Subject: Machine to separate old solar modules with light

Hello,

We recycle solar modules and want to take them apart without shredding, so that glass, cells and silver stay clean. Please design a flash-lamp delaminator for us: a machine that parts the laminate with light pulses through the front glass. We plan two machines a year.

The laminates arrive without frame or junction box, up to 2,000 x 1,050 mm and 35 kg, in mixed sizes and some with cracked glass. The encapsulant lets go at 12 to 14 J/cm2, given within a few milliseconds. We need one module a minute at no more than 0.5 kWh each. Loose layers and splinters must not end up in the mechanism.

The machine stands between two benches that carry at 1,015 mm above the floor, give or take 5 mm. Modules come in and leave endwise. The bay is 9 m long and 5 m deep, including room for servicing, with 2.7 m clear height. The floor takes 3,500 kg there. We have a 400 V three-phase socket of 63 A, compressed air at 6 bar, and a 250 mm fume line at floor level behind the bay. The hall is dusty.

People work right beside it. No direct flash light may get out. Anything power-driven that closes must stay under the 75 N of ISO 14120. After a stop, stored charge must fall below 60 V within 15 seconds, even with one fault, and no cover over live parts may open before that. Our fitters have no crane at the bay, so no unit that they replace may weigh more than 40 kg. Dirty optics must come out by hand from the front.

Our price limit is 450,000 euros a machine. How you make it and where you buy is up to you.

Kind regards,
Head of operations

**Design reasoning**

**How much light, and where it comes from**

The dose decides nearly everything, so I start there. A module of 2,000 x 1,050 mm has 21,000 cm2. At 16 J/cm2, a little over the 14 that is needed, about 340 kJ of light must land on it.

One flash over the whole module is the obvious way. I reckon that about 26 per cent of the stored energy arrives as useful light, so that needs some 1.3 MJ. In 10 kV capacitors of 720 uF, which store 36 kJ and weigh 36 kg each, this is 36 pieces. The extra 24 add 860 kg and bring the machine to the floor's limit. Three rows of them, each 420 deep, also leave no room for chokes and chargers in a hood about 1.5 m deep.

So I flash a third at a time from one bank of twelve: 12 x 36 = 432 kJ. The price limit points the same way, since two thirds of the capacitors, chokes and diodes fall away.

The thirds can pass under one lamp field, or each can have its own. With one field the module must shift 670 mm each way, and the chamber grows from 2.4 to about 3.55 m inside. The installation would then fill the 9 m bay. I choose three fields of twelve lamps, 774 mm apart. The tray's thirds are 670 apart, so the tray moves only 104 mm between flashes, and each lamp fires once a module instead of three times.

Each capacitor feeds one lamp in every field through its own choke. A lamp holds off 10 kV until its own field is triggered, so no high-current switch is needed. The choke of 1.4 mH sets a pulse of about 2 ms and limits a flashover to 10 kV / √(1.4 mH / 720 uF) = 7.2 kA.

Mirror sheet of aluminium 1050 surrounds each field and guides the light down to a mouth 704 mm long. Plain sheet would waste light, and the limit of 0.5 kWh allows only about 540 kJ a flash.

**Power from one socket**

A charger of 9 kJ/s draws 16 A. Four would take 64 A, more than the socket gives, so there are three: 432 / 27 = 16 s a charge, 48 s a module. That leaves 12 s for everything else.

**Carrying glass that falls apart**

Bare laminate on rollers would drop splinters between them, so it lies in a folded aluminium tray, 2,010 x 1,060 x 14 mm and about 12 kg. The tray brings the loose layers out again, and every smaller module fits without adjustment. Two flanges on each roller guide it with 2 mm of play a side.

There are three zones of ten rollers, each with its own motor, so that no chain has to pass a chamber end. The pitch is 234.95 mm, exactly 18.5 chain pitches, and equal chain loops link roller to roller.

Moving 35 kg, the tray and ten rollers of about 7.8 kg (125 kg in all) up to 0.29 m/s in half a second takes 72 N, or 2.2 N m at the roller's radius. With 0.3 N m of drag assumed at each roller I need about 5 N m. A 0.37 kW motor on a 15:1 worm gives 2.58 x 15 x 0.8 = 31 N m. That is generous.

**Shutting the light in**

At each end a 4 mm aluminium plate slides in acetal grooves over an opening of 1,200 x 80 mm. It overlaps the opening by 15 mm below and 25 mm at each side, and pile strips seal above and below. A hinged flap would swing through the tray's path.

A 25 mm air cylinder lifts with 103 N at 2.5 bar. Downward I reduce the air to 0.8 bar: 39 N of air and 24 N of weight make 63 N. A steel plate of the same size would weigh about 69 N and, with the air, break the 75 N limit.

**Ten kilovolts over people's heads**

The bank could stand in a cabinet beside the machine, but then 36 lamp leads at 10 kV and their returns would cross the gap. I put it in the hood, directly over the lamps. Neighbouring chokes push each other apart at each flash, by an estimated 6 kN at the row's ends. Dowels take this into the aluminium deck and a laminate strip along the tops.

Two relays that close without power dump the bank, each through 220 ohm. With 8.64 mF and both working, 110 ohm x 8.64 mF x ln(10,000/60) = 4.9 s. With one it is 9.7 s. Guard locks hold the top panel, lamp hatch, hood front and hood back until every capacitor reads under 60 V.

Lamps and mirrors keep roughly half of 3 x 432 kJ a minute, about 11 kW. A filtered fan blows air along a tunnel 50 x 1,180 mm past the lamps. At an estimated 800 m3/h the air warms by some 40 K, and a thermostat trips at 90 C. A second fan draws the chamber's fume down past a dust bin and through a filter to the site's line.

**Making two a year**

No moulds or dies pay at this number, and the price limit rules them out. The frame is sawn S235 tube in three bolted weldments. Its rails have 10 mm walls, so that the M10 bearing bolts thread straight into them. Walls, covers, tray and gates are laser-cut sheet, folded where needed, which asks for one thickness a piece and open corners. Axle stubs and PTFE lamp holders are turned; panel clips and gate guides are milled. Bearings, chains, motors, cylinders, lamps, capacitors, chargers and the cabinet are bought.

The cabinet stands under the infeed table, and a folded trunk along the rear carries cables and air tubes. Each lamp field has its own trigger line from the controller. The duct hoses are bought spirals, 200 mm for cooling and 250 mm for fume.

Assembly runs from below: chamber stand, end walls with gates, the two tables, gearmotors, floors and bin, rollers and chains, lamp field, side walls, then the hood. Its decks go in bare, and the units are lifted onto them one by one.

For service the front panels lift out of clips once their thumb screws are undone. Behind each middle panel a mirror comes off, and the quartz pane slides out in its sash like a drawer.

**Check against the request**

- Module size and 35 kg: met. The tray is 2,006 x 1,056 mm inside.
- Dose: to be tested. I estimate 16 J/cm2, and 15 at the edges, so the margin over 14 is small.
- One module a minute: to be tested. Charging takes 48 s, travel 2,353 mm / 287 mm/s = 8.2 s and gates 2 s, together 58.2 s before ramps. This holds only if one tray enters while the last one leaves, so four trays come with the machine: one in the chamber, one on each table and one on its way back.
- Energy: met by calculation. 0.36 kWh stored, at 90 per cent charger efficiency, is 0.40; fans add 0.01.
- Splinters: tray and bin catch them, except at the tray's four folded corners, which stand open by 5.5 mm over the rollers and must be closed before release; how clean the rollers stay is to be tested.
- Carrying height: met, 1,016.5 mm.
- Bay: met. Length is about 7.8 m with hoses, height 2.36 m, and depth about 4.5 m with a lamp drawn out to the front.
- Floor: met on an estimate of 2,600 kg. It may come out some 300 kg heavier, which the floor still takes. Twenty feet share it.
- Supply: met. Chargers take 48 A, and drives, fans and controls about 8 A more.
- Fume line and compressed air: met, with a 250 mm hose and a regulator down to 2.5 bar.
- Dusty hall: partly met. The cabinet is IP54 and a G4 mat filters the cooling air, but the chamber draws hall air through its rear louvres unfiltered. They need mats too, which the model lacks; how much fine dust passes a G4 mat to the 10 kV parts is to be tested.
- Closing force: met, 63 N.
- Discharge: met by calculation, 9.7 s with one relay failed. A capacitor with a single dump diode is left to its 2 megohm bleeder when that diode breaks open, and this needs about two hours. Each capacitor therefore has a second dump diode in parallel, with its own foot and its own stud on the busbar, so that the bank still empties in 4.9 s when one breaks. Both feet lie under the capacitor's nut, which goes on with threadlocker.
- Covers shut until then: partly met. Four covers have guard locks. With plain screws the hood's roof and ends would come off while the bank is charged, so they have one-way screws, which no driver turns back; all units in the hood are reached through its front and back. The filter box over the air inlet is only screwed on, but behind it stands a grille with slots of 12 mm, whose screws are reached only from inside the hood. The middle hatches at the rear are only screwed on too, without a switch, and the middle panels at the front, with mirror and pane behind them, only start the discharge when they open. These six need guard locks like the other four. Locks in the windows would block the way of panes and mirrors, so their place has to be worked out. The model below has neither these locks nor the changes to the optics yet, and it must not be released for building until covers, optics, tray corners and louvres are put right.
- Stray light: to be tested at gates and louvres.
- Heaviest replaceable unit: met, the capacitor at 36 kg.
- Optics from the front by hand: met for the quartz panes and the front mirrors. Missed for the rest: the rear mirrors come out through the rear hatches, and the end mirrors and reflectors need tools. All of these must draw out to the front by hand as the panes do; how they get past the lamps and through the front wall has to be worked out.
- Price: not costed. Quotes for the bought parts and the cost of the made ones have to be added up against the 450,000 euros before anything is ordered. The shared bank, tool-free processes and standard drives serve it.

Two weak spots remain. Each lamp runs at its full rated 36 kJ, so its life needs testing. The warm-air hose comes down just beyond the infeed, and the bench there must leave room for it. Whether it can is still to be asked of the buyer; if not, the hose needs another way down.

design.py (build123d, millimetres) builds the pieces and their assembly, and ends with product, the parts list, where each made piece names the folder of its shop programs. Its other words: bodies: what moves as one, the first standing still; joins: how the copies of a body hold; joints: a tree, each at 0 in the pose drawn; stops: copies that meet at the end of a range; couples: gears, screws, belts and cables; cables: drawn only; order: each copy with the way it comes from, and how far; show: about six seconds of the product at work; beside: lies by the product; yearly: how many are made in a year; spec: the ratings, loads, sizes and flows of such a product; drives: what moves each axis; tools: tool points with their payload. Part 1 of 7:

FILE: design.py
"""Flash-lamp delaminator for solar modules.

A laminate runs in from the left in a tray on driven rollers, and two gates shut it into the chamber. Three wells of twelve
xenon lamps flash it in turn through its front glass, a third each, and it runs out to the right. The hood holds the pulse supply.
X runs along the line, Y to the rear, Z up.
"""
import math

from build123d import *


UP, DOWN, FRONT, REAR, LEFT, RIGHT = (0, 0, 1), (0, 0, -1), (0, -1, 0), (0, 1, 0), (-1, 0, 0), (1, 0, 0)
BOTH = (-1, 1)
ON, UNDER = (Align.CENTER, Align.CENTER, Align.MIN), (Align.CENTER, Align.CENTER, Align.MAX)
CLEARANCE = {3: 3.4, 4: 4.5, 4.2: 4.8, 5: 5.5, 6: 6.6, 8: 9, 10: 11, 12: 13.5}  # ISO 273, medium
COARSE_CLEARANCE = {4: 4.8, 5: 5.8}  # ISO 273, coarse: for wide patterns that are not drilled through their sheet
SLOT_PLAY = 3  # along the line, in sheets over 2 m long
PITCH = {3: 0.5, 4: 0.7, 5: 0.8, 6: 1, 8: 1.25, 10: 1.5, 12: 1.75, 16: 2}  # ISO 261, coarse
BEND_R = {1.5: 1.5, 2: 2.5, 3: 4, 4: 5, 6: 8}  # inside radius for each sheet thickness

# Frame: three weldments of black steel tube. Sections are width, height, wall, corner radius.
RAIL, LEG, TIE, TAPPED_TIE = (80, 100, 10, 15), (80, 80, 6, 9), (40, 40, 3, 5), (40, 40, 5, 7.5)  # a tapped wall is as thick as its screws
RAIL_H, LEG_W, TIE_W = RAIL[1], LEG[0], TIE[0]
FRAME_END, FRAME_TOP = 3590, 950
FRAME_SIDE = 750  # half the frame's width
CHAMBER_END, CHAMBER_BOTTOM, CHAMBER_TOP = 1220, 595, 1380
WALL_T = 10  # chamber walls
CAP_T, FOOT_PLATE_T, LEG_BOTTOM = 3, 12, 70
RAIL_Y, RAIL_INSIDE, RAIL_UNDER = FRAME_SIDE - LEG_W / 2, FRAME_SIDE - LEG_W, FRAME_TOP - RAIL_H
TABLE_RAIL_L = FRAME_END - CAP_T - CHAMBER_END
INNER_LEG_X, OUTER_LEG_X = CHAMBER_END + LEG_W / 2, 3535
MID_LEG_X = (INNER_LEG_X + OUTER_LEG_X) / 2
POST_X, CENTRE_LEG_X = CHAMBER_END - WALL_T - LEG_W / 2, 165
STAND_L = 2 * POST_X - LEG_W
TIE_Y, TIE_Z = 720, 100
MID_TIE_Z, MID_POST = 357, (20, 20, 2, 3)  # the stand's second row of ties, and the thin post on its middle
BEAM_TOP = RAIL_UNDER + LEG_W
BOTTOM_BEAM_X, FLOOR_BEAM_XS, BEAM_HOLE_YS = 350, (-940, -470, 470, 940), (-560, 0, 560)
JOIN_BOLT_ZS, SLEEVE_D, SLEEVE_WALL, SLEEVE_PROUD = (700, 790), 20, 3, 1
SLEEVE_L = LEG_W - LEG[2] + SLEEVE_PROUD
EARTH_BOLT_XS, WASHER_T = (-3110, -3015), 1.5  # the second bolt takes the site's own earth
STRAP_Z, DECK_EARTH = 250, (-960, -80)
FOOT_M, FOOT_STUD, FOOT_H, FOOT_D = 16, 80, 35, 80

# Rollers, bearings and chains
CHAIN_PITCH, CHAIN_LINKS, TEETH = 12.7, 54, 17  # ISO 606 08B-1
CHAIN_ROLLER, CHAIN_INSIDE, CHAIN_PLATE, CHAIN_PLATE_H = 8.5, 7.8, 1.7, 11.8
SPROCKET_R = CHAIN_PITCH / 2 / math.sin(math.pi / TEETH)
SPROCKET_OD, SPROCKET_T, SPROCKET_HUB, SPROCKET_ROW, SPROCKET_Y = 74, 7.2, 45, 14, 634
ROLLERS, ROLLER_PITCH = 10, CHAIN_PITCH * (CHAIN_LINKS - TEETH) / 2
ROLLER_D, ROLLER_WALL, ROLLER_FRONT, ROLLER_REAR = 60, 3, -640, 594
TRAY, TRAY_T = (2010, 1060, 14), 2  # takes laminates up to 2000 x 1050
FLANGE_D, FLANGE_T, FLANGE_HUB, FLANGE_FLARE, FLANGE_Y = 84, 2.5, 10, 4, TRAY[1] / 2 + 2  # two on each roller guide the tray
ZONE_L, FIRST_ROLLER_X = (ROLLERS - 1) * ROLLER_PITCH, 1400
ZONES = {"infeed": (-FIRST_ROLLER_X, -1), "chamber": (-ZONE_L / 2, 1), "outfeed": (FIRST_ROLLER_X, 1)}  # driven roller, way to the others
BLOCK_H, BLOCK_L, BLOCK_W, BLOCK_BOLTS, BLOCK_FOOT, BLOCK_TOP, BLOCK_BODY = 36.5, 140, 38, 105, 15, 71, 27  # UCP205
INSERT_D, INSERT_LONG, INSERT_SHORT, GRUB_OFF, JOURNAL = 33.7, 19.8, 14.3, 16.5, 25
BLOCK_Y, STUB_END = 715, 735
AXLE_Z = FRAME_TOP + BLOCK_H
LINE_Z = AXLE_Z + ROLLER_D / 2
PLUG_D, PLUG_L, COLLAR_D, COLLAR_L, SHOULDER_D, LEAD_IN = 53.8, 20, 58, 4, 32, 1
FRONT_SHOULDER, FRONT_STUB_L = BLOCK_Y - INSERT_LONG + ROLLER_FRONT, STUB_END + ROLLER_FRONT
REAR_SHOULDER, REAR_STUB_L = SPROCKET_Y - SPROCKET_ROW - SPROCKET_T / 2 - ROLLER_REAR, STUB_END - ROLLER_REAR
KEY_W, KEY_H, KEY_L, KEY_DEEP = 8, 7, 25, 4  # DIN 6885 A
KEY_TOP = JOURNAL / 2 - KEY_DEEP + KEY_H
GUARD_T, GUARD_TOP, GUARD_REACH, GUARD_LIP, GUARD_SLOT = 2, 1034, 67, 29, 34  # chain guard
GUARD_L = ZONE_L + 110
GUARD_TAB_XS, GUARD_TAB_W, GUARD_SCREW_Z = [k * ROLLER_PITCH for k in (-3, -1, 1, 3)], 60, 900
PAN_W, PAN_FRONT, PAN_REAR, PAN_GAP, PAN_SLOT, PAN_SCREW_Y, PAN_WINDOW = 61, 95, 40, 3, 38, 636, 21
LINK_ROOM = 6  # more in front of the drive chain, where the clip of its connecting link runs
CHAIN_WINDOW, CHAIN_SHROUD, CHAIN_SHROUD_HOLES = (100, 36), (104, 42, 160), 134  # the shroud's width, depth and width over its lips

# Drives: IEC 71 B14 motor on a worm reducer of size 50
MOTOR_NM, MOTOR_RPM, RATIO, GEAR_EFFICIENCY = 2.58, 1370, 15, 0.8
OUTPUT_Z, REDUCER_Y = AXLE_Z - ROLLER_PITCH, 590
REDUCER_L, REDUCER_W, REDUCER_ABOVE, REDUCER_BELOW, WORM_DROP = 120, 92, 60, 84, 50
WORM_D, WHEEL_D, WHEEL_W, OUTPUT_L = 30, 69, 22, 66
MOTOR_FACE, MOTOR_FLANGE, MOTOR_FLANGE_T, MOTOR_PCD, MOTOR_SPIGOT = 103, 105, 8, 85, 70
MOTOR_SHAFT, MOTOR_SHAFT_L, MOTOR_D, MOTOR_L, MOTOR_COWL, MOTOR_BOX, MOTOR_BOX_TOP = 14, 30, 138, 213, 55, 94, 112
ENCODER_D, ENCODER_L, ENCODER_BORE, ENCODER_FLAT, ENCODER_HOLES = 58, 32, 12, 5, 76
DRIVE_BRACKET_T, DRIVE_BRACKET_W, DRIVE_BRACKET_BOLTS, DRIVE_SLOT = 6, 140, 90, 15
DRIVE_GUARD_OUT, DRIVE_GUARD_SIDE, DRIVE_GUARD_ZS, DRIVE_GUARD_HOLES = 73, 48, (-53, 83), 126

# Table covers, on nine bridges at the infeed and seven at the outfeed
COVER_T, COVER_TOP, COVER_SIDE, COVER_SCREW_Y, TAPPING_PILOT = 2, 1065, 740, 650, 3.4
BRIDGE_T, BRIDGE_W, BRIDGE_DEEP, BRIDGE_FLANGE_Y, BRIDGE_FOOT, BRIDGE_SCREW_Y = 3, 56, 26, 705, 45, 720
COVER_L = (ROLLERS - 2) * ROLLER_PITCH + BRIDGE_W
OPEN_GAPS = (2, 5)  # between the outfeed's rollers, counted from the chamber
SENSOR_AT, SENSOR_D, SENSOR_L, SENSOR_BELOW = (-1570, 430), 18, 90, 15  # before the entry gate; it looks down between two rollers
END_BARRIER_AT, END_BARRIER_L, END_BARRIER_BODY = (2976, 320), 120, 76  # a slim M12 sensor with its straight plug, which slows the tray near the line's end
TRAY_SWITCH_X, END_SWITCH_X, TRAY_SWITCH_L, TRAY_SWITCH_TOP = 1002, 3445, 65, 79  # in the chamber, and at the line's end
SWITCH_BRACKET, SWITCH_BRACKET_REACH, CABLE_HOLE = (36, 45), (-16, 25, 102), 12  # width and height; nose, web and toe
ROD_D, ROD_L, ROD_Y, ROD_Z, ROD_TAP, ROD_DRILL = 14, 260, 735, 1032, 19, 25

# Chamber
PANEL_T, PANEL_LAP = 3, 16
TOP_PANEL_W, TOP_PANEL_Z, MID_PANEL_Z, LOW_PANEL_Z = 2360, (1247, 1378), (920, 1227), (612, 866)
PANEL_W, PANEL_XS, PANEL_SCREW_XS = 724, (-774, 0, 774), (-310, 0, 310)
TOP_SCREW_XS, TOP_HANDLE_X, TOP_MULLION_X, MULLION_W = [361 * k for k in range(-3, 4)], 530, 350, 40
SCREW_DROP, HANDLE_DROP, TOP_HANDLE_DROP = 13, 47, 33  # from a panel's upper edge
CLIP_W, CLIP_H, CLIP_T, CLIP_HOLES, CLIP_HOLE_DROP, CLIP_PLAY = 46, 28, 7, 28, 8, 1
SWITCH_X, SWITCH_DROP, SWITCH_EAR, SWITCH_M, SWITCH_PITCH, SWITCH_L, SWITCH_GAP = 330, 45, 36, 12, 1, 60, 0.8
MID_SWITCH_X, MID_SWITCH_Z = 155, 1213  # above the windows, which the quartz panes pass
GUARD_LOCK, GUARD_LOCK_HEAD, GUARD_LOCK_HOLES, GUARD_LOCK_SINK, GUARD_LOCK_LEAD = (130, 40, 40), 23, (-58, -93), 3, -75
PANEL_LOCK_X, PANEL_LOCK_Z, HOOD_LOCK_X, HOOD_LOCK_Y = 418, 1312, 400, 733
ACTUATOR, ACTUATOR_FOOT, ACTUATOR_HOLES = (24, 3, 40), (54, 23), [(-18, 12), (18, 12)]  # the blade that a guard lock holds
STUD_M, STUD_LENGTH = 5, 12
MULLION_X, WALL_BRACKET_T, WALL_BRACKET, WALL_BRACKET_HOLES = 387, 4, (40, 45, 150), (-20, -131)
LOUVRE, LOUVRE_Z, LOUVRE_RIM = (400, 150, 50), 1085, 15
LUG_X, LUG_W, LUG_H = 385, 76, 58
WALL_SCREW_ZS, END_SCREW_ZS, RAIL_SCREW_Z, LUG_SCREW_Z = (650, 900, 1150), (1080, 1180), 893, 562
PORT_X, PORT_Z, PORT_BORE, PORT_D, PORT_T, CLAWS, CLAW_R = 193, 1081, 100, 130, 12, 8, 72  # ISO-K 100
HANDLE_L, HANDLE_W, HANDLE_H, HANDLE_BAR, HANDLE_HOLES = 200, 26, 48, 20, 180
BOTTOM_T, BOTTOM_SIDE, FLOOR_T, FLOOR_FRONT, FLOOR_REAR = 4, 745, 2, -660, 595
CHUTE_L, CHUTE_W = 560, 1000
BIN_T, BIN_L, BIN_W, BIN_H = 1.5, 600, 1200, 170
RUNNER_T, RUNNER_L, RUNNER_H, RUNNER_XS = 2, 1440, 30, (270, 323, 368)  # the bin slides out level with the window's sill
EXHAUST_D, EXHAUST_HOLE, EXHAUST_Z = 250, (330, 200), 725
FILTER_CASE, FILTER_CASE_HOLES, DUST_FILTER, DUST_FILTER_AT, DUST_FILTER_HOLES = (370, 370, 300), (390, 200), (360, 366, 58), 150, 84
WALL_GLAND_XS, WALL_GLAND_Z, REGULATOR_X, REGULATOR_Z = [-395 + 40 * k for k in range(5)], 680, 290, 770
POWER_GLAND_M, POWER_GLAND_Z, POWER_GLAND_SEAT = 32, 1222, (243, 62)  # in the rear wall, and in the cabinet

# Gates
OPENING_W, OPENING_H, OPENING_Z = 1200, 80, 1040
GATE_T, GATE_W, GATE_BOTTOM, GATE_TOP, GATE_GAP, GATE_FLANGE, GATE_FLANGE_W, STROKE = 4, 1250, 985, 1120, 3, 52, 1200, 100
GUIDE_W, GUIDE_T, GUIDE_L, GUIDE_GROOVE, GUIDE_PLAY, GUIDE_HOLES, GUIDE_HOLE_OFF = 40, 16, 250, 10, 0.3, (-95, 0, 95), 6
GUIDE_Y, GUIDE_Z = GATE_W / 2 + 1 - GUIDE_GROOVE + GUIDE_W / 2, (GATE_BOTTOM + GATE_TOP + STROKE) / 2
CYL_BORE, CYL_TUBE, CYL_CAP_D, CYL_CAP, CYL_L, CYL_NOSE, CYL_ROD, CYL_ROD_OUT, CYL_THREAD = 25, 26.5, 30, 17, 164, 22, 10, 28, 22  # ISO 6432
CYL_OFF, PORT_THREAD, AIR_BAR = 35, 9.73, 2.5  # G1/8
CLOSING_BAR, CLOSING_REDUCER_L = 0.8, 45  # a gate shuts with 39 N of air and 24 N of weight, under the 75 N of ISO 14120
GATE_SEAL, GATE_SEAL_ZS = (1228, 12, 3.5), (992, 1092)  # pile strips under and over the opening
GATE_TAB, GATE_SWITCH_Z, GATE_CABLE_X = (40, 21), 970, 1105  # the switch sees the tab over the last 6 of the stroke
CYL_Z = GATE_TOP - GATE_T / 2 + STROKE + CYL_ROD_OUT + CYL_THREAD / 2
CYL_BRACKET_T, CYL_BRACKET_W, CYL_BRACKET_H, CYL_BRACKET_OUT, CYL_BRACKET_HOLES, CYL_SCREW_Z = 6, 110, 70, 60, 70, 1298
VALVE_Y, VALVE_Z, VALVE_BODY, VALVE_L, VALVE_OUTLET, VALVE_HOLE = 250, 1300, (80, 27, 18), 172, 9.5, (8, -9)
FITTING_L, BRANCH_THREAD, BRANCH_L, BRANCH_PITCH, REGULATOR_L = 20, 13.16, 34, 13, 86  # G1/4
# Gate housings
HOUSING_T, HOUSING_OUT, HOUSING_SIDE, HOUSING_BOTTOM, HOUSING_TOP = 2, 135, 715, 1212, 1329
HOUSING_LIP, HOUSING_FLOOR, HOUSING_SCREW_Y, HOUSING_SCREW_ZS = 748, 70, 734, (1240, 1305)
HOUSING_CLEAT_L, HOUSING_CLEAT_Y, HOUSING_RIVET_ZS = 75, 706, (1228, 1283)
GROMMET_D, GROMMET_BORE, GROMMET_X, GROMMET_Z, SCREEN_GROMMET = 40, 32, 1300, 1270, (-600, 1285)

# Lamp field: three wells of mirror sheet, each behind a middle panel
WELL_XS, WELL_L, WELL_W, WELL_MOUTH = PANEL_XS, 640, 1060, 704  # a well's clear window, and its length just over the tray
TRAY_STEP = WELL_XS[2] - TRAY[0] / len(WELL_XS)  # the tray moves on so far between two flashes
LAMPS, LAMP_PITCH, LAMP_Z = 12, 52, 1295  # in each well
LAMP_D, LAMP_WALL, LAMP_ARC, LAMP_CAP_D, LAMP_CAP_L, LAMP_END, LAMP_PIN_D, LAMP_PIN_L = 22, 2.5, 1100, 28, 140, 700, 6, 15
LAMP_DECK_Z, LAMP_DECK_T, LAMP_DECK_SIDE, DECK_OPENING, DECK_SEAL = 1192, 8, 744, (692, 1092), (8, 8)
LAMP_DECK_TOP, FIELD_L = LAMP_DECK_Z + LAMP_DECK_T, 2254
MIRROR_T, MIRROR_BOTTOM, MIRROR_SCREW_X, MIRROR_SCREW_YS, MIRROR_TOE, WING_TOP = 1.5, 1036, 365, (-450, 0, 450), 380, 1280
SASH, SASH_T, SASH_Z, SASH_PLAY = (680, 1090, 10), 1.5, 1181, 2
TILE, GASKET, GASKET_T, GASKET_FITTED = (674, 1084, 4), (670, 1080), 3, 2
CARRIER_T, CARRIER_Y, CARRIER_TOP, CARRIER_FOOT, CARRIER_HEAD, CARRIER_HOLE = 3, 590, 1330, 63, 38, 40
CARRIER_SCREW_XS, CARRIER_SCREW_Y, HOLDER_Y = (-1090, -560, 0, 560, 1090), 641, CARRIER_Y + CARRIER_T + GASKET_FITTED
HOLDER_D, HOLDER_IN, HOLDER_FLANGE_D, HOLDER_FLANGE, HOLDER_NOSE_D, HOLDER_L, HOLDER_BORE = 39.7, 15, 48, 7, 36, 29, 28.2
LAMP_PLUG_D, LAMP_PLUG_L, LAMP_PLUG_GRIP, LAMP_PLUG_ELBOW = 40, 104, 0.8, 40  # 128 of creepage from pin to carrier, 76 of it inside the boot
TRIGGER_RAIL, TRIGGER_RAIL_Y, INSULATOR_X, INSULATOR_H, TRIGGER_LEAD = (588, 12, 5), 565, 5 * LAMP_PITCH, 75, (3 * LAMP_PITCH, 1250)
REFLECTOR_T, REFLECTOR_PITCH, REFLECTOR_FLANGE, REFLECTOR_HOLES_APART = 2, 752, 27, (560, 1224)
LINER_L, LINER_Y, LINER_LIP, LINER_SCREW_X = 688, SASH[1] / 2 + SASH_PLAY, 40, 200

# Hood: bright sheet on a welded skeleton of aluminium tube
HOOD_END, HOOD_SIDE, HOOD_TOP, SKIN_T = 1370, 767, 2200, 2
HOOD_TUBE = (50, 50, 5, 6)
HOOD_W = HOOD_TUBE[0]
HOOD_X, HOOD_Y = HOOD_END - SKIN_T - HOOD_W / 2, HOOD_SIDE - SKIN_T - HOOD_W / 2
BASE_Z, EAVE_Z, SKIRT_Z = CHAMBER_TOP + HOOD_W / 2, HOOD_TOP - SKIN_T - HOOD_W / 2, CHAMBER_TOP - HOOD_W / 2
SKIRT_L = HOOD_END - SKIN_T - CHAMBER_END - 2
DECK_TUBE_XS, HOOD_BOLT_Y = (-1103, -566, 0, 566, 1103), 735
SKIN_SCREW_XS, END_SCREW_YS, ROOF_SCREW_XS = (-1260, -900, -540, -180, 180, 540, 900, 1260), (-600, -185, 185, 600), (-1220, -690, -160, 160, 690, 1220)
# The cooling air presses the sheets outward, so roof, back and ends are also screwed to the cross tubes and uprights
UPRIGHT_Z, ROOF_SEAM_X = (BASE_Z + EAVE_Z) / 2, HOOD_W / 4
HOOD_HANDLE_XS, HOOD_HANDLE_Z = (-1295, -528, 528, 1295), 1796
ANGLE, RIVET_UP, RIVET_D, RIVET_HOLE, RIVET_EDGE = (24, 22), 12, 4.8, 4.9, 10  # folded angles that are riveted behind a sheet
STIFFENER_RIVETS, CLEAT_X, CLEAT_PITCH = {1524: (336, 782), 1650: (167, 560, 1066)}, 1215, 127  # each row's height, and its rivets to both sides
# A baffle and two floors send all the cooling air along the tunnel between lamp deck and reflectors before it leaves
BAFFLE_X, BAFFLE_SIDE, BAFFLE_GROMMET = DECK_TUBE_XS[0] - HOOD_W / 2, HOOD_Y - HOOD_W / 2 - 4, (-100, 1690)
BAFFLE_SEAL, BAFFLE_SEAL_SQUEEZE, CUT_OUT_Y, CUT_OUT_STEM_D, CUT_OUT_STEM_L = (15, 20), 5, 380, 8, 35
HOOD_FLOOR_IN, HOOD_FLOOR_SCREW_YS, HOOD_FLOOR_GROMMET = 7, (-550, 0, 550), (-1262, 300)

# Pulse supply in the hood
DECK_T, DECK_L, DECK_SCREW_INSET = 8, 2246, 15
DECKS = {"Supply deck": (-660, 240), "Trigger deck": (242, 660)}  # front and rear edge
DECK_TOP, BRANCH_SPACING = CHAMBER_TOP + HOOD_W + DECK_T, 170  # a branch is a capacitor and its coil, and feeds one lamp in each well
CAPACITOR, CAPACITOR_Y, CAPACITOR_HOLES, BUSHING_Y, BUSHING_H, STUD_L = (150, 420, 480), -385, 460, 110, 50, 18
STUD_Z = DECK_TOP + CAPACITOR[2] + BUSHING_H
RESISTOR_D, RESISTOR_H, BUSBAR, LUG_T, LUG_REACH, LUG_BARREL = 36, 60, (2000, 30, 5), 2, 40, 10
DIODE_BLOCK, DIODE_FOOT, DIODE_GAP, CHARGE_STUD, DUMP_STUD = (110, 84, 35), 4, 25, 50, 115
DUMP_ASIDE = 44  # the second dump diode's stud stands so far beside the first one's
COIL_D, COIL_H, COIL_Y, COIL_POST, COIL_POST_H = 130, 140, 490, 40, 24
COIL_FOOT_D, COIL_FOOT = 90, 80  # an insulating foot keeps the winding's field off the aluminium deck
COIL_TOP, COIL_TIE, COIL_BOLT_L, COIL_WASHER = COIL_FOOT + COIL_H, (2000, 40, 10), 250, (16, 8.4, 1.6)  # threaded rod M8, and its washer to ISO 7089
COIL_BORE, DOWEL_D, DOWEL_PLAY, DOWEL_OUT, DOWEL_X = 12, 20, 0.4, 6, 30  # a choke's dowels take its side push into deck and tie, so that the rod stands free and only clamps
BOARD_L, BOARD_W, BOARD_T, BOARD_HOLE, BOARD_INSET, BOARD_X, BOARD_Y, SPACER_H = 100, 70, 1.6, 3.2, 5, -90, 605, 10
TAB_T, TAB_OUT = 3, 22
HOOD_UNITS = {  # width, length, height; places on the decks
    "Charger": ((300, 480, 180), [(600 * k, 40) for k in (-1, 0, 1)]),
    "Voltage monitor": ((200, 160, 120), [(970, 40)]),
    "Air switch": ((60, 60, 50), [(-960, 120)]),
    "Dump resistor": ((120, 500, 140), [(620 * s, 335) for s in BOTH]),
    "Dump relay": ((100, 120, 150), [(170 * s, 335) for s in BOTH]),
    "Igniter": ((60, 100, 60), [(x + 114, BOARD_Y) for x in WELL_XS]),
    "Thermal cut-out": ((45, 60, 35), [])}  # on the baffle, in the air that leaves the lamps
STICK_D, STICK_L, STICK_X, STICK_Z, STICK_OFF, STICK_HOOK_XS = 20, 900, 1800, 890, 18, (1950, 2550)  # the earthing stick hangs on the outfeed's rear rail

# Ducts
DUCT_D, SPIGOT_T, SPIGOT_L, HOSE_WALL, HOSE_RIB, HOSE_RIB_H, CUFF, BAND_W = 200, 2, 70, 3, 36, 5, 50, 14
OUTLET_Z, ELBOW_AT, ELBOW_R, ELBOW_LEAN = 1910, (-3740, 0, 2000), 190, 30
COUPLER_AT, OUTLET_WAY, SPAN_WAY = (-2520, 0, 2020), [(-2000, 0, 1940)], [(-3200, 0, 1978)]
DROP_WAY = [(-4080, 720, 1020), (-4100, 1010, 470), (-4060, 1380, 111)]
FILTER_BOX, FILTER_BOTTOM, FILTER_TUBE_Z, INLET_Z, INLET_HOLE = (430, 340, 370), 1990, 2010, 2245, (310, 110)
GRILLE_SIDE, GRILLE_LAP, GRILLE_SLOT, GRILLE_PITCH, GRILLE_SLOTS = 712, 12, (150, 12), (162, 18), (3, 6)  # its slots together exceed the duct's section
FAN_L, FAN_FLANGE_T, INLET_WAY, INLET_END = 420, 3, [(2470, 0, 2165)], (2545, 0, 1910)
FLOOR_HOSE_X, FLOOR_HOSE_L = 3378, 1340
EXHAUST_WAY = [(0, 1860, 430), (0, 2290, 134)]  # to the site's fume line

# Screens, stack light and stations
PANEL_BOX, PANEL_BOX_X, PANEL_BOX_Y, PANEL_BOX_Z = (390, 372, 140), 1635, -690, 1630
TOUCH, TOUCH_GLASS, PANEL_ARM_RISE, PANEL_ARM_HOLES = (298, 208), (258, 158), 155, 300
ARM_T, PANEL_ARM_H, PANEL_ARM_L = 6, 56, 440
MONITOR, MONITOR_TURN, MONITOR_TILT, VESA, VESA_PLATE, VESA_T = (500, 305, 45), 7, 27, 100, 120, 4  # VESA 100
SWIVEL_X, SWIVEL_Z, ARM_BEAM, ARM_FOOT, ARM_FOOT_HOLES = 1619, 2039, (30, 40), (50, 130), 90
SWIVEL_REACH, TILT_REACH, KNUCKLE_D, KNUCKLE_PIN, KNUCKLE_CHEEK, KNUCKLE_PLAY = 45, 80, 42, 12, 6, 0.1
SWIVEL_RANGE, TILT_RANGE, PEG_D, PEG_L, PEG_OUT = [-10, 30], [-MONITOR_TILT, 5], 6, 4, 14  # a peg in a curved slot ends each range
STACK_AT, STACK_D, STACK_BASE, LENS_H = (1066, -845, 1645), 60, 72, 56
GOOSENECK_D, GOOSENECK_ROOT = 20, (CHAMBER_END + HOUSING_OUT, -665, 1250)
GOOSENECK_WAY = [(1408, -715, 1285), (1375, -800, 1335), (1270, -830, 1375), (1090, -845, 1392), (1022, -845, 1500)]
STACK_CABLE_WAY = [(1376, -735, 1297), (1330, -790, 1297), (1172, -800, 1304), (1098, -815, 1334), (1104, -828, 1368)]
STATION, STATION_X, STOP_BOX, STOP_X = (200, 70, 55), 2430, (72, 72, 62), 2220
STATION_HOLES, STOP_HOLES, STATION_UP, STOP_HIGHER, BUTTON_PITCH = (176, 48), (54, 54), 61, 16, 40
BUTTON_M, BUTTON_THREAD, SHROUD_T = 22, 10, 2  # IEC 60947-5-1
SHROUD_H, LOBES, LOBE_R, LOBE_OUT = 38, 5, 23, 28  # the collar's lobes guard the head, and fingers reach it between them
DESK_T, DESK_X, DESK_L, DESK_NOSE, DESK_SLOPE, DESK_TILT, DESK_SCREW_XS = 4, 2362, 360, 842, 115, 45, (2230, 2500)
JUNCTION, JUNCTION_X, JUNCTION_Z, JUNCTION_WINDOW, JUNCTION_LID = (300, 230, 120), 2450, 675, (230, 150), 25
HANGER_T, HANGER_TAB, HANGER_HOLES = 6, (50, 310), 270  # on the outfeed's middle leg
JUNCTION_GLANDS, PANEL_GLAND_XS, PANEL_GLAND_BACK = [(20 + 28 * k, depth) for depth in (26, 52, 78) for k in range(4)], (-100, -54, -8), 50

# Cabinet
CABINET_X, CABINET_W, CABINET_H, CABINET_D, CABINET_T, DOOR_DEEP = -2780, 560, 580, 420, 2, 18
CABINET_MOUTH, CABINET_COLLAR, DOOR_SEAL = (CABINET_W - 40, CABINET_H - 40), 12, (10, 6)
CABINET_Z, CABINET_BACK = TIE_Z + TIE_W / 2, CABINET_D - FRAME_SIDE
BEARER_XS = [CABINET_X + s * (CABINET_W / 2 - 50) for s in BOTH]
HINGE_D, HINGE_L, HINGE_PIN, HINGE_PIN_L, HINGE_ZS, DOOR_SWING = 10, 30, 6, 14, (100, 480), 176
LOCK_X, LOCK_ZS, LOCK_D, TONGUE_L, TONGUE_T = 232, (100, 478), 22, 40, 4
CHASSIS_T, CHASSIS_W, CHASSIS_H, CHASSIS_Z, CHASSIS_OFF, CHASSIS_LIP = 4, 500, 450, 330, 35, 30
CABINET_UNITS = {  # width, height, depth; places on the chassis plate
    "Inverter": ((70, 140, 130), [(-172, 455), (-92, 455), (-12, 455)]),
    "Power supply": ((50, 125, 115), [(60, 455)]),
    "Fan breaker": ((36, 85, 70), [(118, 455)]),
    "Breaker": ((54, 85, 70), [(172, 455)]),
    "Controller": ((130, 90, 75), [(-140, 275)]),
    "Safety relay": ((45, 90, 115), [(-49, 275), (0, 275)]),
    "Contactor": ((55, 100, 110), [(54, 275), (113, 275)]),
    "Drive breaker": ((54, 85, 70), [(172, 275)]),
    "Terminal strip": ((424, 40, 45), [(0, 160)])}
GLAND_M, GLAND_PITCH, GLAND_SEATS = 20, 1.5, [(21 * k - 240, 80 if k % 2 else 45) for k in range(22)]
FLASH_LINES = {14: (-6, -10), 20: (1, -11), 21: (-1, -4)}  # one cable for each well: its gland, and its place in the grommets
FLOOR_STUD, DOOR_STUD, STUD_FLANGE_D, STUD_FLANGE = (-190, 60), (-220, 120), 6.5, 0.8
ISOLATOR, ISOLATOR_Y, ISOLATOR_Z, ISOLATOR_HOLES = (110, 200, 90), -520, 520, (84, 174)
TRUNK_T, TRUNK_L, TRUNK_W, TRUNK_H, TRUNK_Z = 2, 2450, 125, 85, 380

# Workpieces
MODULE, MODULE_RIM, CELL_PITCH, CELL_GAP = (1956, 992, 40), 16, (159.5, 159.5), 4
MODULE_XS, MODULE_LEANS, MODULE_TURNS = (-1388, 1385), (23, 18), (2.5, 0)
LAMINATE = (*MODULE[:2], 6)  # a module without frame and junction box


# ---------------------------------------------------------------- Places

def spot(x, y, z, out=UP, along=None):
    """A place whose own z points `out` and whose own x points `along`."""
    return Location(Plane((x, y, z), x_dir=along or (REAR if out[0] else RIGHT), z_dir=out))


def turned(*places):
    """The places, and the same after half a turn about the machine's middle."""
    return [*places, *(Rot(0, 0, 180) * place for place in places)]


def within(places, *inner):
    """Each inner place, taken in each of the places."""
    return [place * (part if isinstance(part, Location) else Pos(*part)) for place in places for part in inner]


def corners(width, height):
    return [(a * width / 2, b * height / 2) for a in BOTH for b in BOTH]


def ring(radius, count, start=0):
    return [Rot(0, 0, start + 360 * k / count) * Pos(radius, 0, 0) for k in range(count)]


def behind(depth):
    """Turns a place round, so that it looks out of the far face of a sheet of that depth."""
    return Pos(0, 0, -depth) * Rot(180, 0, 0)


ACROSS = Rot(0, 0, 90)
TABLE_X, TABLE_MID = FIRST_ROLLER_X + ZONE_L / 2, CHAMBER_END + TABLE_RAIL_L / 2
FACE = FRAME_SIDE + WALL_T
LEG_MID, POST_TOP, STAND_UNDER = (LEG_BOTTOM + RAIL_UNDER) / 2, CHAMBER_TOP - FOOT_PLATE_T, CHAMBER_BOTTOM - RAIL_H
TABLE_LEG_XS = [s * x for s in BOTH for x in (INNER_LEG_X, MID_LEG_X, OUTER_LEG_X)]
FEET = [(x, s * RAIL_Y) for x in (*TABLE_LEG_XS, -POST_X, POST_X, -CENTRE_LEG_X, CENTRE_LEG_X) for s in BOTH]
LAMP_XS = [x + (k - (LAMPS - 1) / 2) * LAMP_PITCH for x in WELL_XS for k in range(LAMPS)]
BRANCH_XS = [(k - (LAMPS - 1) / 2) * BRANCH_SPACING for k in range(LAMPS)]
BRIDGE_XS = [s * (FIRST_ROLLER_X + (k + 0.5) * ROLLER_PITCH) for s in BOTH for k in range(ROLLERS - 1) if s < 0 or k not in OPEN_GAPS]
TUBES = {  # section, length, axis
    **{f"{table} {side} rail": (RAIL, TABLE_RAIL_L, "X") for table in ("Infeed", "Outfeed") for side in ("front", "rear")},
    **{name: (RAIL, STAND_L, "X") for name in ("Chamber front rail", "Chamber rear rail", "Stand beam")},
    **{name: (LEG, RAIL_UNDER - LEG_BOTTOM, "Z") for name in ("Leg", "Inner leg", "Trunk leg", "Box leg")},
    **{name: (LEG, STAND_UNDER - LEG_BOTTOM, "Z") for name in ("Front centre leg", "Rear centre leg")},
    **{name: (LEG, 2 * RAIL_INSIDE, "Y") for name in ("Cross beam", "Carrier beam")},
    **{name: (section, MID_LEG_X - INNER_LEG_X - LEG_W, "X") for name, section in (("Table tie", TIE), ("Earth tie", TAPPED_TIE))},
    "Post": (LEG, POST_TOP - LEG_BOTTOM, "Z"),
    "Stand tie": (TIE, POST_X - CENTRE_LEG_X - LEG_W, "X"),
    "Centre tie": (TIE, 2 * CENTRE_LEG_X - LEG_W, "X"),
    "Middle post": (MID_POST, STAND_UNDER - MID_TIE_Z - TIE_W / 2, "Z"),
    "Cross tie": (TIE, 2 * RAIL_INSIDE, "Y"),
    "Cabinet bearer": (TAPPED_TIE, 2 * TIE_Y - TIE_W, "Y"),
    **{name: (HOOD_TUBE, 2 * HOOD_X + HOOD_W, "X") for name in ("Hood sill", "Hood eave")},
    **{name: (HOOD_TUBE, EAVE_Z - BASE_Z - HOOD_W, "Z") for name in ("Hood upright", "Screen upright")},
    **{name: (HOOD_TUBE, 2 * HOOD_Y - HOOD_W, "Y") for name in ("Deck tube", "End tube", "Hood cross tube", "Roof tube")},
    "Skirt stub": (HOOD_TUBE, SKIRT_L, "X")}

# Every second roller stands half a turn on, so that its teeth take the chain.
AXLES = [spot(x + way * k * ROLLER_PITCH, 0, AXLE_Z, REAR, DOWN if k % 2 else UP) for x, way in ZONES.values() for k in range(ROLLERS)]
OUTPUTS = [spot(x, 0, OUTPUT_Z, REAR, DOWN) for x, way in ZONES.values()]
REDUCERS = [Pos(x, REDUCER_Y, OUTPUT_Z) * Rot(0, 0 if way > 0 else 180, 0) for x, way in ZONES.values()]
MOTORS = within(REDUCERS, spot(MOTOR_FACE, -REDUCER_W / 2, -WORM_DROP, LEFT, DOWN))
BLOCKS = [Pos(axle.position.X, s * BLOCK_Y, FRAME_TOP) * Rot(0, 0, 0 if s > 0 else 180) for axle in AXLES for s in BOTH]
END_WALLS = turned(Pos(CHAMBER_END, 0, 0))
CYLINDERS = within(END_WALLS, spot(CYL_OFF, 0, CYL_Z, DOWN, LEFT))
VALVES = within(END_WALLS, spot(0, VALVE_Y, VALVE_Z, RIGHT))
CYL_PORTS = [spot(0, CYL_CAP_D / 2, z, REAR) for z in (-CYL_CAP / 2, CYL_CAP / 2 - CYL_L)]
VALVE_PORTS = [*(spot(s * VALVE_OUTLET, VALVE_BODY[1] / 2, VALVE_BODY[2] / 2, REAR) for s in BOTH), spot(0, -VALVE_BODY[1] / 2, VALVE_BODY[2] / 2, FRONT)]
TIERS = [(x, z) for z in (MID_PANEL_Z, LOW_PANEL_Z) for x in PANEL_XS]
FIXINGS = [*((x, TOP_PANEL_Z) for x in TOP_SCREW_XS), *((x + step, z) for x, z in TIERS for step in PANEL_SCREW_XS)]
HATCHES = [(0, TOP_PANEL_Z, TOP_SCREW_XS[::2]), *((x, z, PANEL_SCREW_XS[::2]) for x, z in TIERS if x or z is MID_PANEL_Z)]
PANEL_SWITCHES = [*(spot(x + MID_SWITCH_X, -FRAME_SIDE, MID_SWITCH_Z, REAR) for x in PANEL_XS), *(spot(x + SWITCH_X, -FRAME_SIDE, LOW_PANEL_Z[1] - SWITCH_DROP, REAR) for x in PANEL_XS)]
GATE_SWITCH_SEATS = within(END_WALLS, spot(-WALL_T, 0, GATE_SWITCH_Z, LEFT))
GUARD_LOCKS = [*turned(spot(PANEL_LOCK_X, -FRAME_SIDE, PANEL_LOCK_Z, REAR, UP)), *turned(spot(HOOD_LOCK_X, -HOOD_LOCK_Y, CHAMBER_TOP + HOOD_W, UP, LEFT))]
PANEL_ACTUATORS = turned(spot(PANEL_LOCK_X, -FACE, PANEL_LOCK_Z, REAR, UP))
HOOD_ACTUATORS = turned(spot(HOOD_LOCK_X, SKIN_T - HOOD_SIDE, CHAMBER_TOP + HOOD_W + GUARD_LOCK[2] / 2, REAR, LEFT))
WALL_BRACKETS = [*turned(*(spot(s * MULLION_X, -FRAME_SIDE, LAMP_DECK_Z) for s in BOTH)), *(spot(s * MULLION_X, -FRAME_SIDE, RAIL_UNDER) for s in BOTH)]
LOUVRES = [spot(x, FACE + PANEL_T, LOUVRE_Z, REAR, LEFT) for x in PANEL_XS]
SWITCH_BRACKETS = [*turned(Pos(-TRAY_SWITCH_X, 0, BEAM_TOP + FLOOR_T)), Pos(END_SWITCH_X, 0, BEAM_TOP)]
CHAIN_GUARDS = [Pos(x, RAIL_INSIDE, AXLE_Z) for x in (-TABLE_X, 0, TABLE_X)]
CHAIN_SHROUDS = [Pos(s * FIRST_ROLLER_X, RAIL_INSIDE, RAIL_UNDER) for s in BOTH]
JOIN_HEADS = turned(*(spot(CHAMBER_END + LEG_W + SLEEVE_PROUD, s * RAIL_Y, z, RIGHT) for s in BOTH for z in JOIN_BOLT_ZS))
JOIN_NUTS = turned(*(spot(STAND_L / 2 - SLEEVE_PROUD, s * RAIL_Y, z, LEFT) for s in BOTH for z in JOIN_BOLT_ZS))
EARTH_SEATS = [*(spot(x, -TIE_Y - TIE_W / 2, TIE_Z, FRONT) for x in EARTH_BOLT_XS), Pos(*DECK_EARTH, DECK_TOP),
               *(spot(s * x, RAIL_Y, STRAP_Z, (s * out, 0, 0)) for s in BOTH for x, out in ((CHAMBER_END + LEG_W, 1), (STAND_L / 2, -1)))]
DRIVE_GUARDS = [Pos(x, REDUCER_Y + DRIVE_BRACKET_T, OUTPUT_Z) * ACROSS for x in (-FIRST_ROLLER_X, FIRST_ROLLER_X)]
REGULATOR = spot(REGULATOR_X, FACE, REGULATOR_Z, REAR, LEFT)
REGULATOR_OUT = spot(-REGULATOR_L / 2, 0, 28, LEFT, UP)
PORTS = [spot(s * PORT_X, -FACE - PANEL_T, PORT_Z, FRONT) for s in BOTH]
PANEL_HANDLES = [*(spot(s * TOP_HANDLE_X, -FACE - PANEL_T, TOP_PANEL_Z[1] - TOP_HANDLE_DROP, FRONT) for s in BOTH),
                 *(spot(x, -FACE - PANEL_T, z[1] - HANDLE_DROP, FRONT) for x, z in TIERS)]
HOOD_HANDLES = [spot(x, -HOOD_SIDE, HOOD_HANDLE_Z, FRONT, UP) for x in HOOD_HANDLE_XS]
HOLDERS = [spot(x, s * HOLDER_Y, LAMP_Z, (0, s, 0), UP) for x in LAMP_XS for s in BOTH]
WELLS = [Pos(x, 0, 0) for x in WELL_XS]
WELL_ENDS = within(WELLS, *turned(Pos(0, 0, LAMP_DECK_TOP)))
LINERS = within(WELLS, *turned(Pos(0, LINER_Y, LAMP_DECK_Z)))
INSULATORS = within(WELLS, *((s * INSULATOR_X, TRIGGER_RAIL_Y, LAMP_DECK_TOP) for s in BOTH))
REFLECTORS = [Pos(k * REFLECTOR_PITCH, 0, CARRIER_TOP) for k in (-1, 0, 1)]
REFLECTOR_HOLES = within(REFLECTORS, *corners(*REFLECTOR_HOLES_APART))
STIFFENERS = [spot(0, SKIN_T - HOOD_SIDE, z - RIVET_UP, REAR, LEFT) for z in STIFFENER_RIVETS]
CLEATS = [spot(x, SKIN_T - HOOD_SIDE, CHAMBER_TOP + HOOD_W, REAR, LEFT) for x in (0, -CLEAT_X, CLEAT_X)]
HOUSING_CLEATS = within(END_WALLS, *(spot(HOUSING_OUT - HOUSING_T, s * HOUSING_CLEAT_Y, sum(HOUSING_RIVET_ZS) / 2, LEFT, (0, 0, -s)) for s in BOTH))
MINUS_STUDS, PLUS_STUDS = ([spot(x, CAPACITOR_Y + s * BUSHING_Y, STUD_Z, UP, (0, s, 0)) for x in BRANCH_XS] for s in BOTH)
CHARGE_STUDS, DUMP_STUDS = (within(PLUS_STUDS, (-reach, 0, LUG_T + DIODE_BLOCK[2])) for reach in (CHARGE_STUD, DUMP_STUD))
SECOND_STUDS = within(DUMP_STUDS, (0, DUMP_ASIDE, 0))  # of the second dump diodes
BUSBAR_SEATS = (MINUS_STUDS, within(CHARGE_STUDS, (0, 0, RESISTOR_H)), DUMP_STUDS)  # minus, charge and dump
UNIT_SEATS = {**{name: [Pos(x, y, DECK_TOP) * ACROSS for x, y in seats] for name, (size, seats) in HOOD_UNITS.items()},
              "Thermal cut-out": [spot(BAFFLE_X - SKIN_T, CUT_OUT_Y, BASE_Z, LEFT, UP)]}
COIL_TIE_SEAT = Pos(0, COIL_Y, DECK_TOP + COIL_TOP)
DOWEL_XS = [x + s * DOWEL_X for x in BRANCH_XS for s in BOTH]
STICK_HOOKS = [spot(x, FRAME_SIDE, STICK_Z, REAR, LEFT) for x in STICK_HOOK_XS]
BOARD_HOLES = corners(BOARD_L - 2 * BOARD_INSET, BOARD_W - 2 * BOARD_INSET)
BOARD_SEATS = [Pos(x + BOARD_X, BOARD_Y, DECK_TOP) for x in WELL_XS]
SENSOR, END_BARRIER = (Pos(x, y, COVER_TOP) for x, y in (SENSOR_AT, END_BARRIER_AT))
CABINET = Pos(CABINET_X, -FRAME_SIDE, CABINET_Z)  # the middle of its lower front edge
LOCKS = within([CABINET], *(spot(LOCK_X, -DOOR_DEEP, z, FRONT) for z in LOCK_ZS))
CHASSIS_Y = CABINET_D - CABINET_T - CHASSIS_OFF
GLANDS = within([CABINET], *(spot(x, CABINET_D, z, REAR) for x, z in GLAND_SEATS))
POWER_GLANDS = [CABINET * spot(POWER_GLAND_SEAT[0], CABINET_D, POWER_GLAND_SEAT[1], REAR), spot(MULLION_X, FACE, POWER_GLAND_Z, REAR)]
EARTH_STUDS = [spot(*FLOOR_STUD, CABINET_T), spot(DOOR_STUD[0], CABINET_T - DOOR_DEEP, DOOR_STUD[1], REAR)]  # in the cabinet
HINGES = [Pos(-CABINET_W / 2 - HINGE_D / 2, HINGE_D / 2, z) for z in HINGE_ZS]
SLOPE = Pos(0, -DESK_NOSE, RAIL_UNDER - DESK_T) * Rot(DESK_TILT, 0, 0) * Pos(0, STATION_UP, 0)
STATIONS, STOPS = ([SLOPE * Pos(s * x, y, 0) for s in BOTH] for x, y in ((STATION_X, 0), (STOP_X, STOP_HIGHER)))
LEAN_POINTS = [(STATIONS[0] * Pos(STATION[0] / 2, -STATION[1] / 2, STATION[2])).position, (STOPS[1] * Pos(0, -LOBE_OUT * math.cos(math.pi / LOBES) - LOBE_R, STOP_BOX[2] + SHROUD_H - 1)).position]
MODULES = [Pos(at.X, at.Y, 0) * Rot(0, 0, turn) * Pos(x - at.X, -at.Z * math.tan(math.radians(lean)), 0) * Rot(90 - lean, 0, 0)
           for at, x, lean, turn in zip(LEAN_POINTS, MODULE_XS, MODULE_LEANS, MODULE_TURNS)]
SCREEN = spot(PANEL_BOX_X, PANEL_BOX_Y, PANEL_BOX_Z, FRONT)
SWIVEL = Pos(SWIVEL_X, -HOOD_Y, SWIVEL_Z) * Rot(0, 0, MONITOR_TURN)
TILT = SWIVEL * Pos(0, -SWIVEL_REACH, 0) * Rot(90 + MONITOR_TILT, 0, 0)
DISPLAY = TILT * Pos(0, 0, TILT_REACH)
JUNCTION_AT = spot(JUNCTION_X, -FRAME_SIDE - HANGER_T, JUNCTION_Z, FRONT)
ISOLATOR_AT = spot(CABINET_X - CABINET_W / 2, ISOLATOR_Y, ISOLATOR_Z, LEFT, FRONT)
EXHAUST = spot(0, FACE, EXHAUST_Z, REAR)
DUST_FILTER_TOP = spot(0, -FILTER_CASE[1] / 2, DUST_FILTER_AT, FRONT)  # in the filter case
COOLING_FAN, EXHAUST_FAN = spot(HOOD_END + FILTER_BOX[0], 0, INLET_Z, RIGHT), EXHAUST * Pos(0, 0, FILTER_CASE[2])
SPIGOT = spot(-HOOD_END, 0, OUTLET_Z, LEFT)
ELBOW = Pos(ELBOW_AT) * Rot(ELBOW_LEAN, 0, 0)
ELBOW_IN, ELBOW_OUT = ELBOW * spot(0, 0, 0, RIGHT), ELBOW * spot(-ELBOW_R, 0, -ELBOW_R, DOWN)
SEATED = Pos(0, 0, SPIGOT_L - CUFF)  # where a hose's cuff begins on a spigot
HOSE_ROOTS = {"Outlet hose": SPIGOT * SEATED, "Span hose": spot(*COUPLER_AT, LEFT) * SEATED, "Drop hose": ELBOW_OUT * SEATED,
              "Inlet hose": COOLING_FAN * Pos(0, 0, FAN_L - CUFF), "Exhaust hose": EXHAUST_FAN * Pos(0, 0, FAN_L - CUFF)}
HOSE_TAILS = {"Outlet hose": spot(*COUPLER_AT, RIGHT) * SEATED, "Span hose": ELBOW_IN * SEATED,
              "Drop hose": spot(*DROP_WAY[-1], FRONT) * Pos(0, 0, -CUFF), "Inlet hose": spot(*INLET_END, UP) * Pos(0, 0, -CUFF),
              "Exhaust hose": spot(*EXHAUST_WAY[-1], FRONT) * Pos(0, 0, -CUFF)}
GROMMETS = [*(spot(s * GROMMET_X, HOUSING_SIDE, GROMMET_Z, REAR) for s in BOTH), spot(CHAMBER_END + HOUSING_OUT, *SCREEN_GROMMET, RIGHT),
            spot(BAFFLE_X - SKIN_T, *BAFFLE_GROMMET, LEFT), Pos(*HOOD_FLOOR_GROMMET, CHAMBER_TOP + HOOD_W + SKIN_T)]


def tab_holes(size):
    """The fixing holes of an electrical unit: one at each end, or two if it is wide."""
    across = (0,) if size[0] < 200 else (20 - size[0] / 2, size[0] / 2 - 20)
    return [(x, s * (size[1] + TAB_OUT) / 2, TAB_T) for x in across for s in BOTH]


def fan_holes(duct):
    return corners(duct - 20, duct - 20)


def rivets(angles, *xs):
    """The heads of the rivets at these places along each angle."""
    return within(angles, *(Pos(x, RIVET_UP, 0) * behind(SKIN_T) for x in xs))


AT = {  # the places of each piece's copies
    # Frame
    **{f"{table} {side} rail": [Pos(sx * TABLE_MID, sy * RAIL_Y, FRAME_TOP - RAIL_H / 2)]
       for table, sx in (("Infeed", -1), ("Outfeed", 1)) for side, sy in (("front", -1), ("rear", 1))},
    "Chamber front rail": [Pos(0, -RAIL_Y, FRAME_TOP - RAIL_H / 2)],
    "Chamber rear rail": [Pos(0, RAIL_Y, FRAME_TOP - RAIL_H / 2)],
    "Stand beam": turned(Pos(0, RAIL_Y, CHAMBER_BOTTOM - RAIL_H / 2)),
    "Rail cap": turned(*(Pos(FRAME_END - CAP_T, s * RAIL_Y, FRAME_TOP - RAIL_H / 2) for s in BOTH)),
    "Leg": [Pos(x, y, LEG_MID) for x, y in (*corners(2 * OUTER_LEG_X, 2 * RAIL_Y), (-MID_LEG_X, -RAIL_Y))],
    "Box leg": [Pos(MID_LEG_X, -RAIL_Y, LEG_MID)],
    "Inner leg": turned(*(Pos(INNER_LEG_X, s * RAIL_Y, LEG_MID) for s in BOTH)),
    "Trunk leg": [Pos(s * MID_LEG_X, RAIL_Y, LEG_MID) for s in BOTH],

    "Post": turned(*(Pos(POST_X, s * RAIL_Y, (LEG_BOTTOM + POST_TOP) / 2) for s in BOTH)),
    "Front centre leg": [Pos(s * CENTRE_LEG_X, -RAIL_Y, (LEG_BOTTOM + STAND_UNDER) / 2) for s in BOTH],
    "Rear centre leg": [Pos(s * CENTRE_LEG_X, RAIL_Y, (LEG_BOTTOM + STAND_UNDER) / 2) for s in BOTH],
    "Cross beam": [Pos(s * POST_X, 0, top - LEG_W / 2) for s in BOTH for top in (BEAM_TOP, CHAMBER_BOTTOM)],
    "Carrier beam": [*(Pos(s * BOTTOM_BEAM_X, 0, CHAMBER_BOTTOM - LEG_W / 2) for s in BOTH), *(Pos(x, 0, BEAM_TOP - LEG_W / 2) for x in (*FLOOR_BEAM_XS, *TABLE_LEG_XS)),
                     *(Pos(s * POST_X, 0, LAMP_DECK_Z - LEG_W / 2) for s in BOTH)],
    "Table tie": [Pos(x, y, TIE_Z) for x, y in (*corners(INNER_LEG_X + MID_LEG_X, 2 * TIE_Y), *corners(MID_LEG_X + OUTER_LEG_X, 2 * TIE_Y)[1:])],
    "Earth tie": [Pos(-(MID_LEG_X + OUTER_LEG_X) / 2, -TIE_Y, TIE_Z)],
    "Stand tie": [Pos(x, y, z) for z in (TIE_Z, MID_TIE_Z) for x, y in corners(POST_X + CENTRE_LEG_X, 2 * TIE_Y)],
    "Centre tie": [Pos(0, s * TIE_Y, z) for z in (TIE_Z, MID_TIE_Z) for s in BOTH],
    "Middle post": [Pos(0, s * TIE_Y, (MID_TIE_Z + TIE_W / 2 + STAND_UNDER) / 2) for s in BOTH],
    "Cross tie": [Pos(x, 0, TIE_Z) for x in (*TABLE_LEG_XS, -POST_X, POST_X, -CENTRE_LEG_X, CENTRE_LEG_X)],
    "Cabinet bearer": [Pos(x, 0, TIE_Z) for x in BEARER_XS],
    "Foot plate": [Pos(x, y, LEG_BOTTOM - FOOT_PLATE_T) for x, y in FEET],
    "Post cap": turned(*(Pos(s * POST_X, RAIL_Y, POST_TOP) for s in BOTH)),
    "Levelling foot": [Pos(x, y, FOOT_H) for x, y in FEET],
    "Foot nut": [spot(x, y, LEG_BOTTOM - FOOT_PLATE_T, DOWN) for x, y in FEET],
    "Crush sleeve": JOIN_HEADS + JOIN_NUTS,
    "Join bolt": JOIN_HEADS,
    "Join nut": JOIN_NUTS,
    "Earth washer": EARTH_SEATS,
    "Earth bolt": within(EARTH_SEATS, (0, 0, WASHER_T)),
    # Rollers
    "Roller tube": within(AXLES, (0, 0, ROLLER_FRONT)),
    "Guide flange": within(AXLES, behind(FLANGE_Y), (0, 0, FLANGE_Y)),
    "Front stub": within(AXLES, behind(-ROLLER_FRONT)),
    "Rear stub": within(AXLES, (0, 0, ROLLER_REAR)),
    "Sprocket": within(AXLES, (0, 0, SPROCKET_Y)),
    "Key": within(AXLES + OUTPUTS, spot(JOURNAL / 2 - KEY_DEEP, 0, SPROCKET_Y, RIGHT, UP)),
    "Set screw": within(AXLES + OUTPUTS, spot(KEY_TOP + 8, 0, SPROCKET_Y, RIGHT)),
    "Pillow block": BLOCKS,
    "Bearing insert": within(BLOCKS, spot(0, 0, BLOCK_H, FRONT)),
    "Grub screw": within(BLOCKS, (0, -GRUB_OFF, BLOCK_H + JOURNAL / 2 + 5)),
    "Block bolt": within(BLOCKS, *((s * BLOCK_BOLTS / 2, 0, BLOCK_FOOT) for s in BOTH)),
    "Chain": [spot(x + way * k * ROLLER_PITCH, SPROCKET_Y + (1 if k % 2 else -1) * SPROCKET_ROW, AXLE_Z, (0, way * (1 if k % 2 else -1), 0), (way, 0, 0))
              for x, way in ZONES.values() for k in range(ROLLERS - 1)],
    "Chain guard": CHAIN_GUARDS,
    "Guard end": within(CHAIN_GUARDS, *(spot(s * GUARD_L / 2, -GUARD_REACH / 2, GUARD_TOP - AXLE_Z, (s, 0, 0), (0, s, 0)) for s in BOTH)),
    "Guard screw": [spot(x + tab, RAIL_INSIDE - GUARD_T, GUARD_SCREW_Z, FRONT) for x in (-TABLE_X, 0, TABLE_X) for tab in GUARD_TAB_XS],
    "Infeed chain pan": [Pos(-TABLE_X, RAIL_INSIDE - PAN_GAP, BEAM_TOP)],
    "Outfeed chain pan": [Pos(TABLE_X, RAIL_INSIDE - PAN_GAP, BEAM_TOP)],
    "Chain shroud": CHAIN_SHROUDS,
    "Shroud screw": within(CHAIN_SHROUDS, *(spot(s * CHAIN_SHROUD_HOLES / 2, -GUARD_T, GUARD_SCREW_Z - RAIL_UNDER, FRONT) for s in BOTH)),
    # Drives
    "Drive bracket": [Pos(x, REDUCER_Y, RAIL_UNDER) for x, way in ZONES.values()],
    "Bracket bolt": [spot(x + s * DRIVE_BRACKET_BOLTS / 2, RAIL_Y, RAIL_UNDER - DRIVE_BRACKET_T, DOWN) for x, way in ZONES.values() for s in BOTH],
    "Reducer housing": REDUCERS,
    "Reducer worm": MOTORS,
    "Reducer output": within(OUTPUTS, (0, 0, REDUCER_Y)),
    "Reducer bolt": within(REDUCERS, *(spot(0, DRIVE_BRACKET_T, 0, REAR) * place for place in ring(MOTOR_PCD / 2, 4, 45))),
    "Motor stator": MOTORS,
    "Motor rotor": MOTORS,
    "Motor cowl": MOTORS,
    "Motor bolt": within(MOTORS, *(Pos(0, 0, MOTOR_FLANGE_T) * place for place in ring(MOTOR_PCD / 2, 4, 45))),
    "Encoder body": within(REDUCERS, spot(0, -REDUCER_W, 0, FRONT)),
    "Encoder hub": within(OUTPUTS, behind(REDUCER_W - REDUCER_Y)),
    "Encoder screw": within(REDUCERS, *(spot(s * ENCODER_HOLES / 2, -REDUCER_W - TAB_T, 0, FRONT) for s in BOTH)),
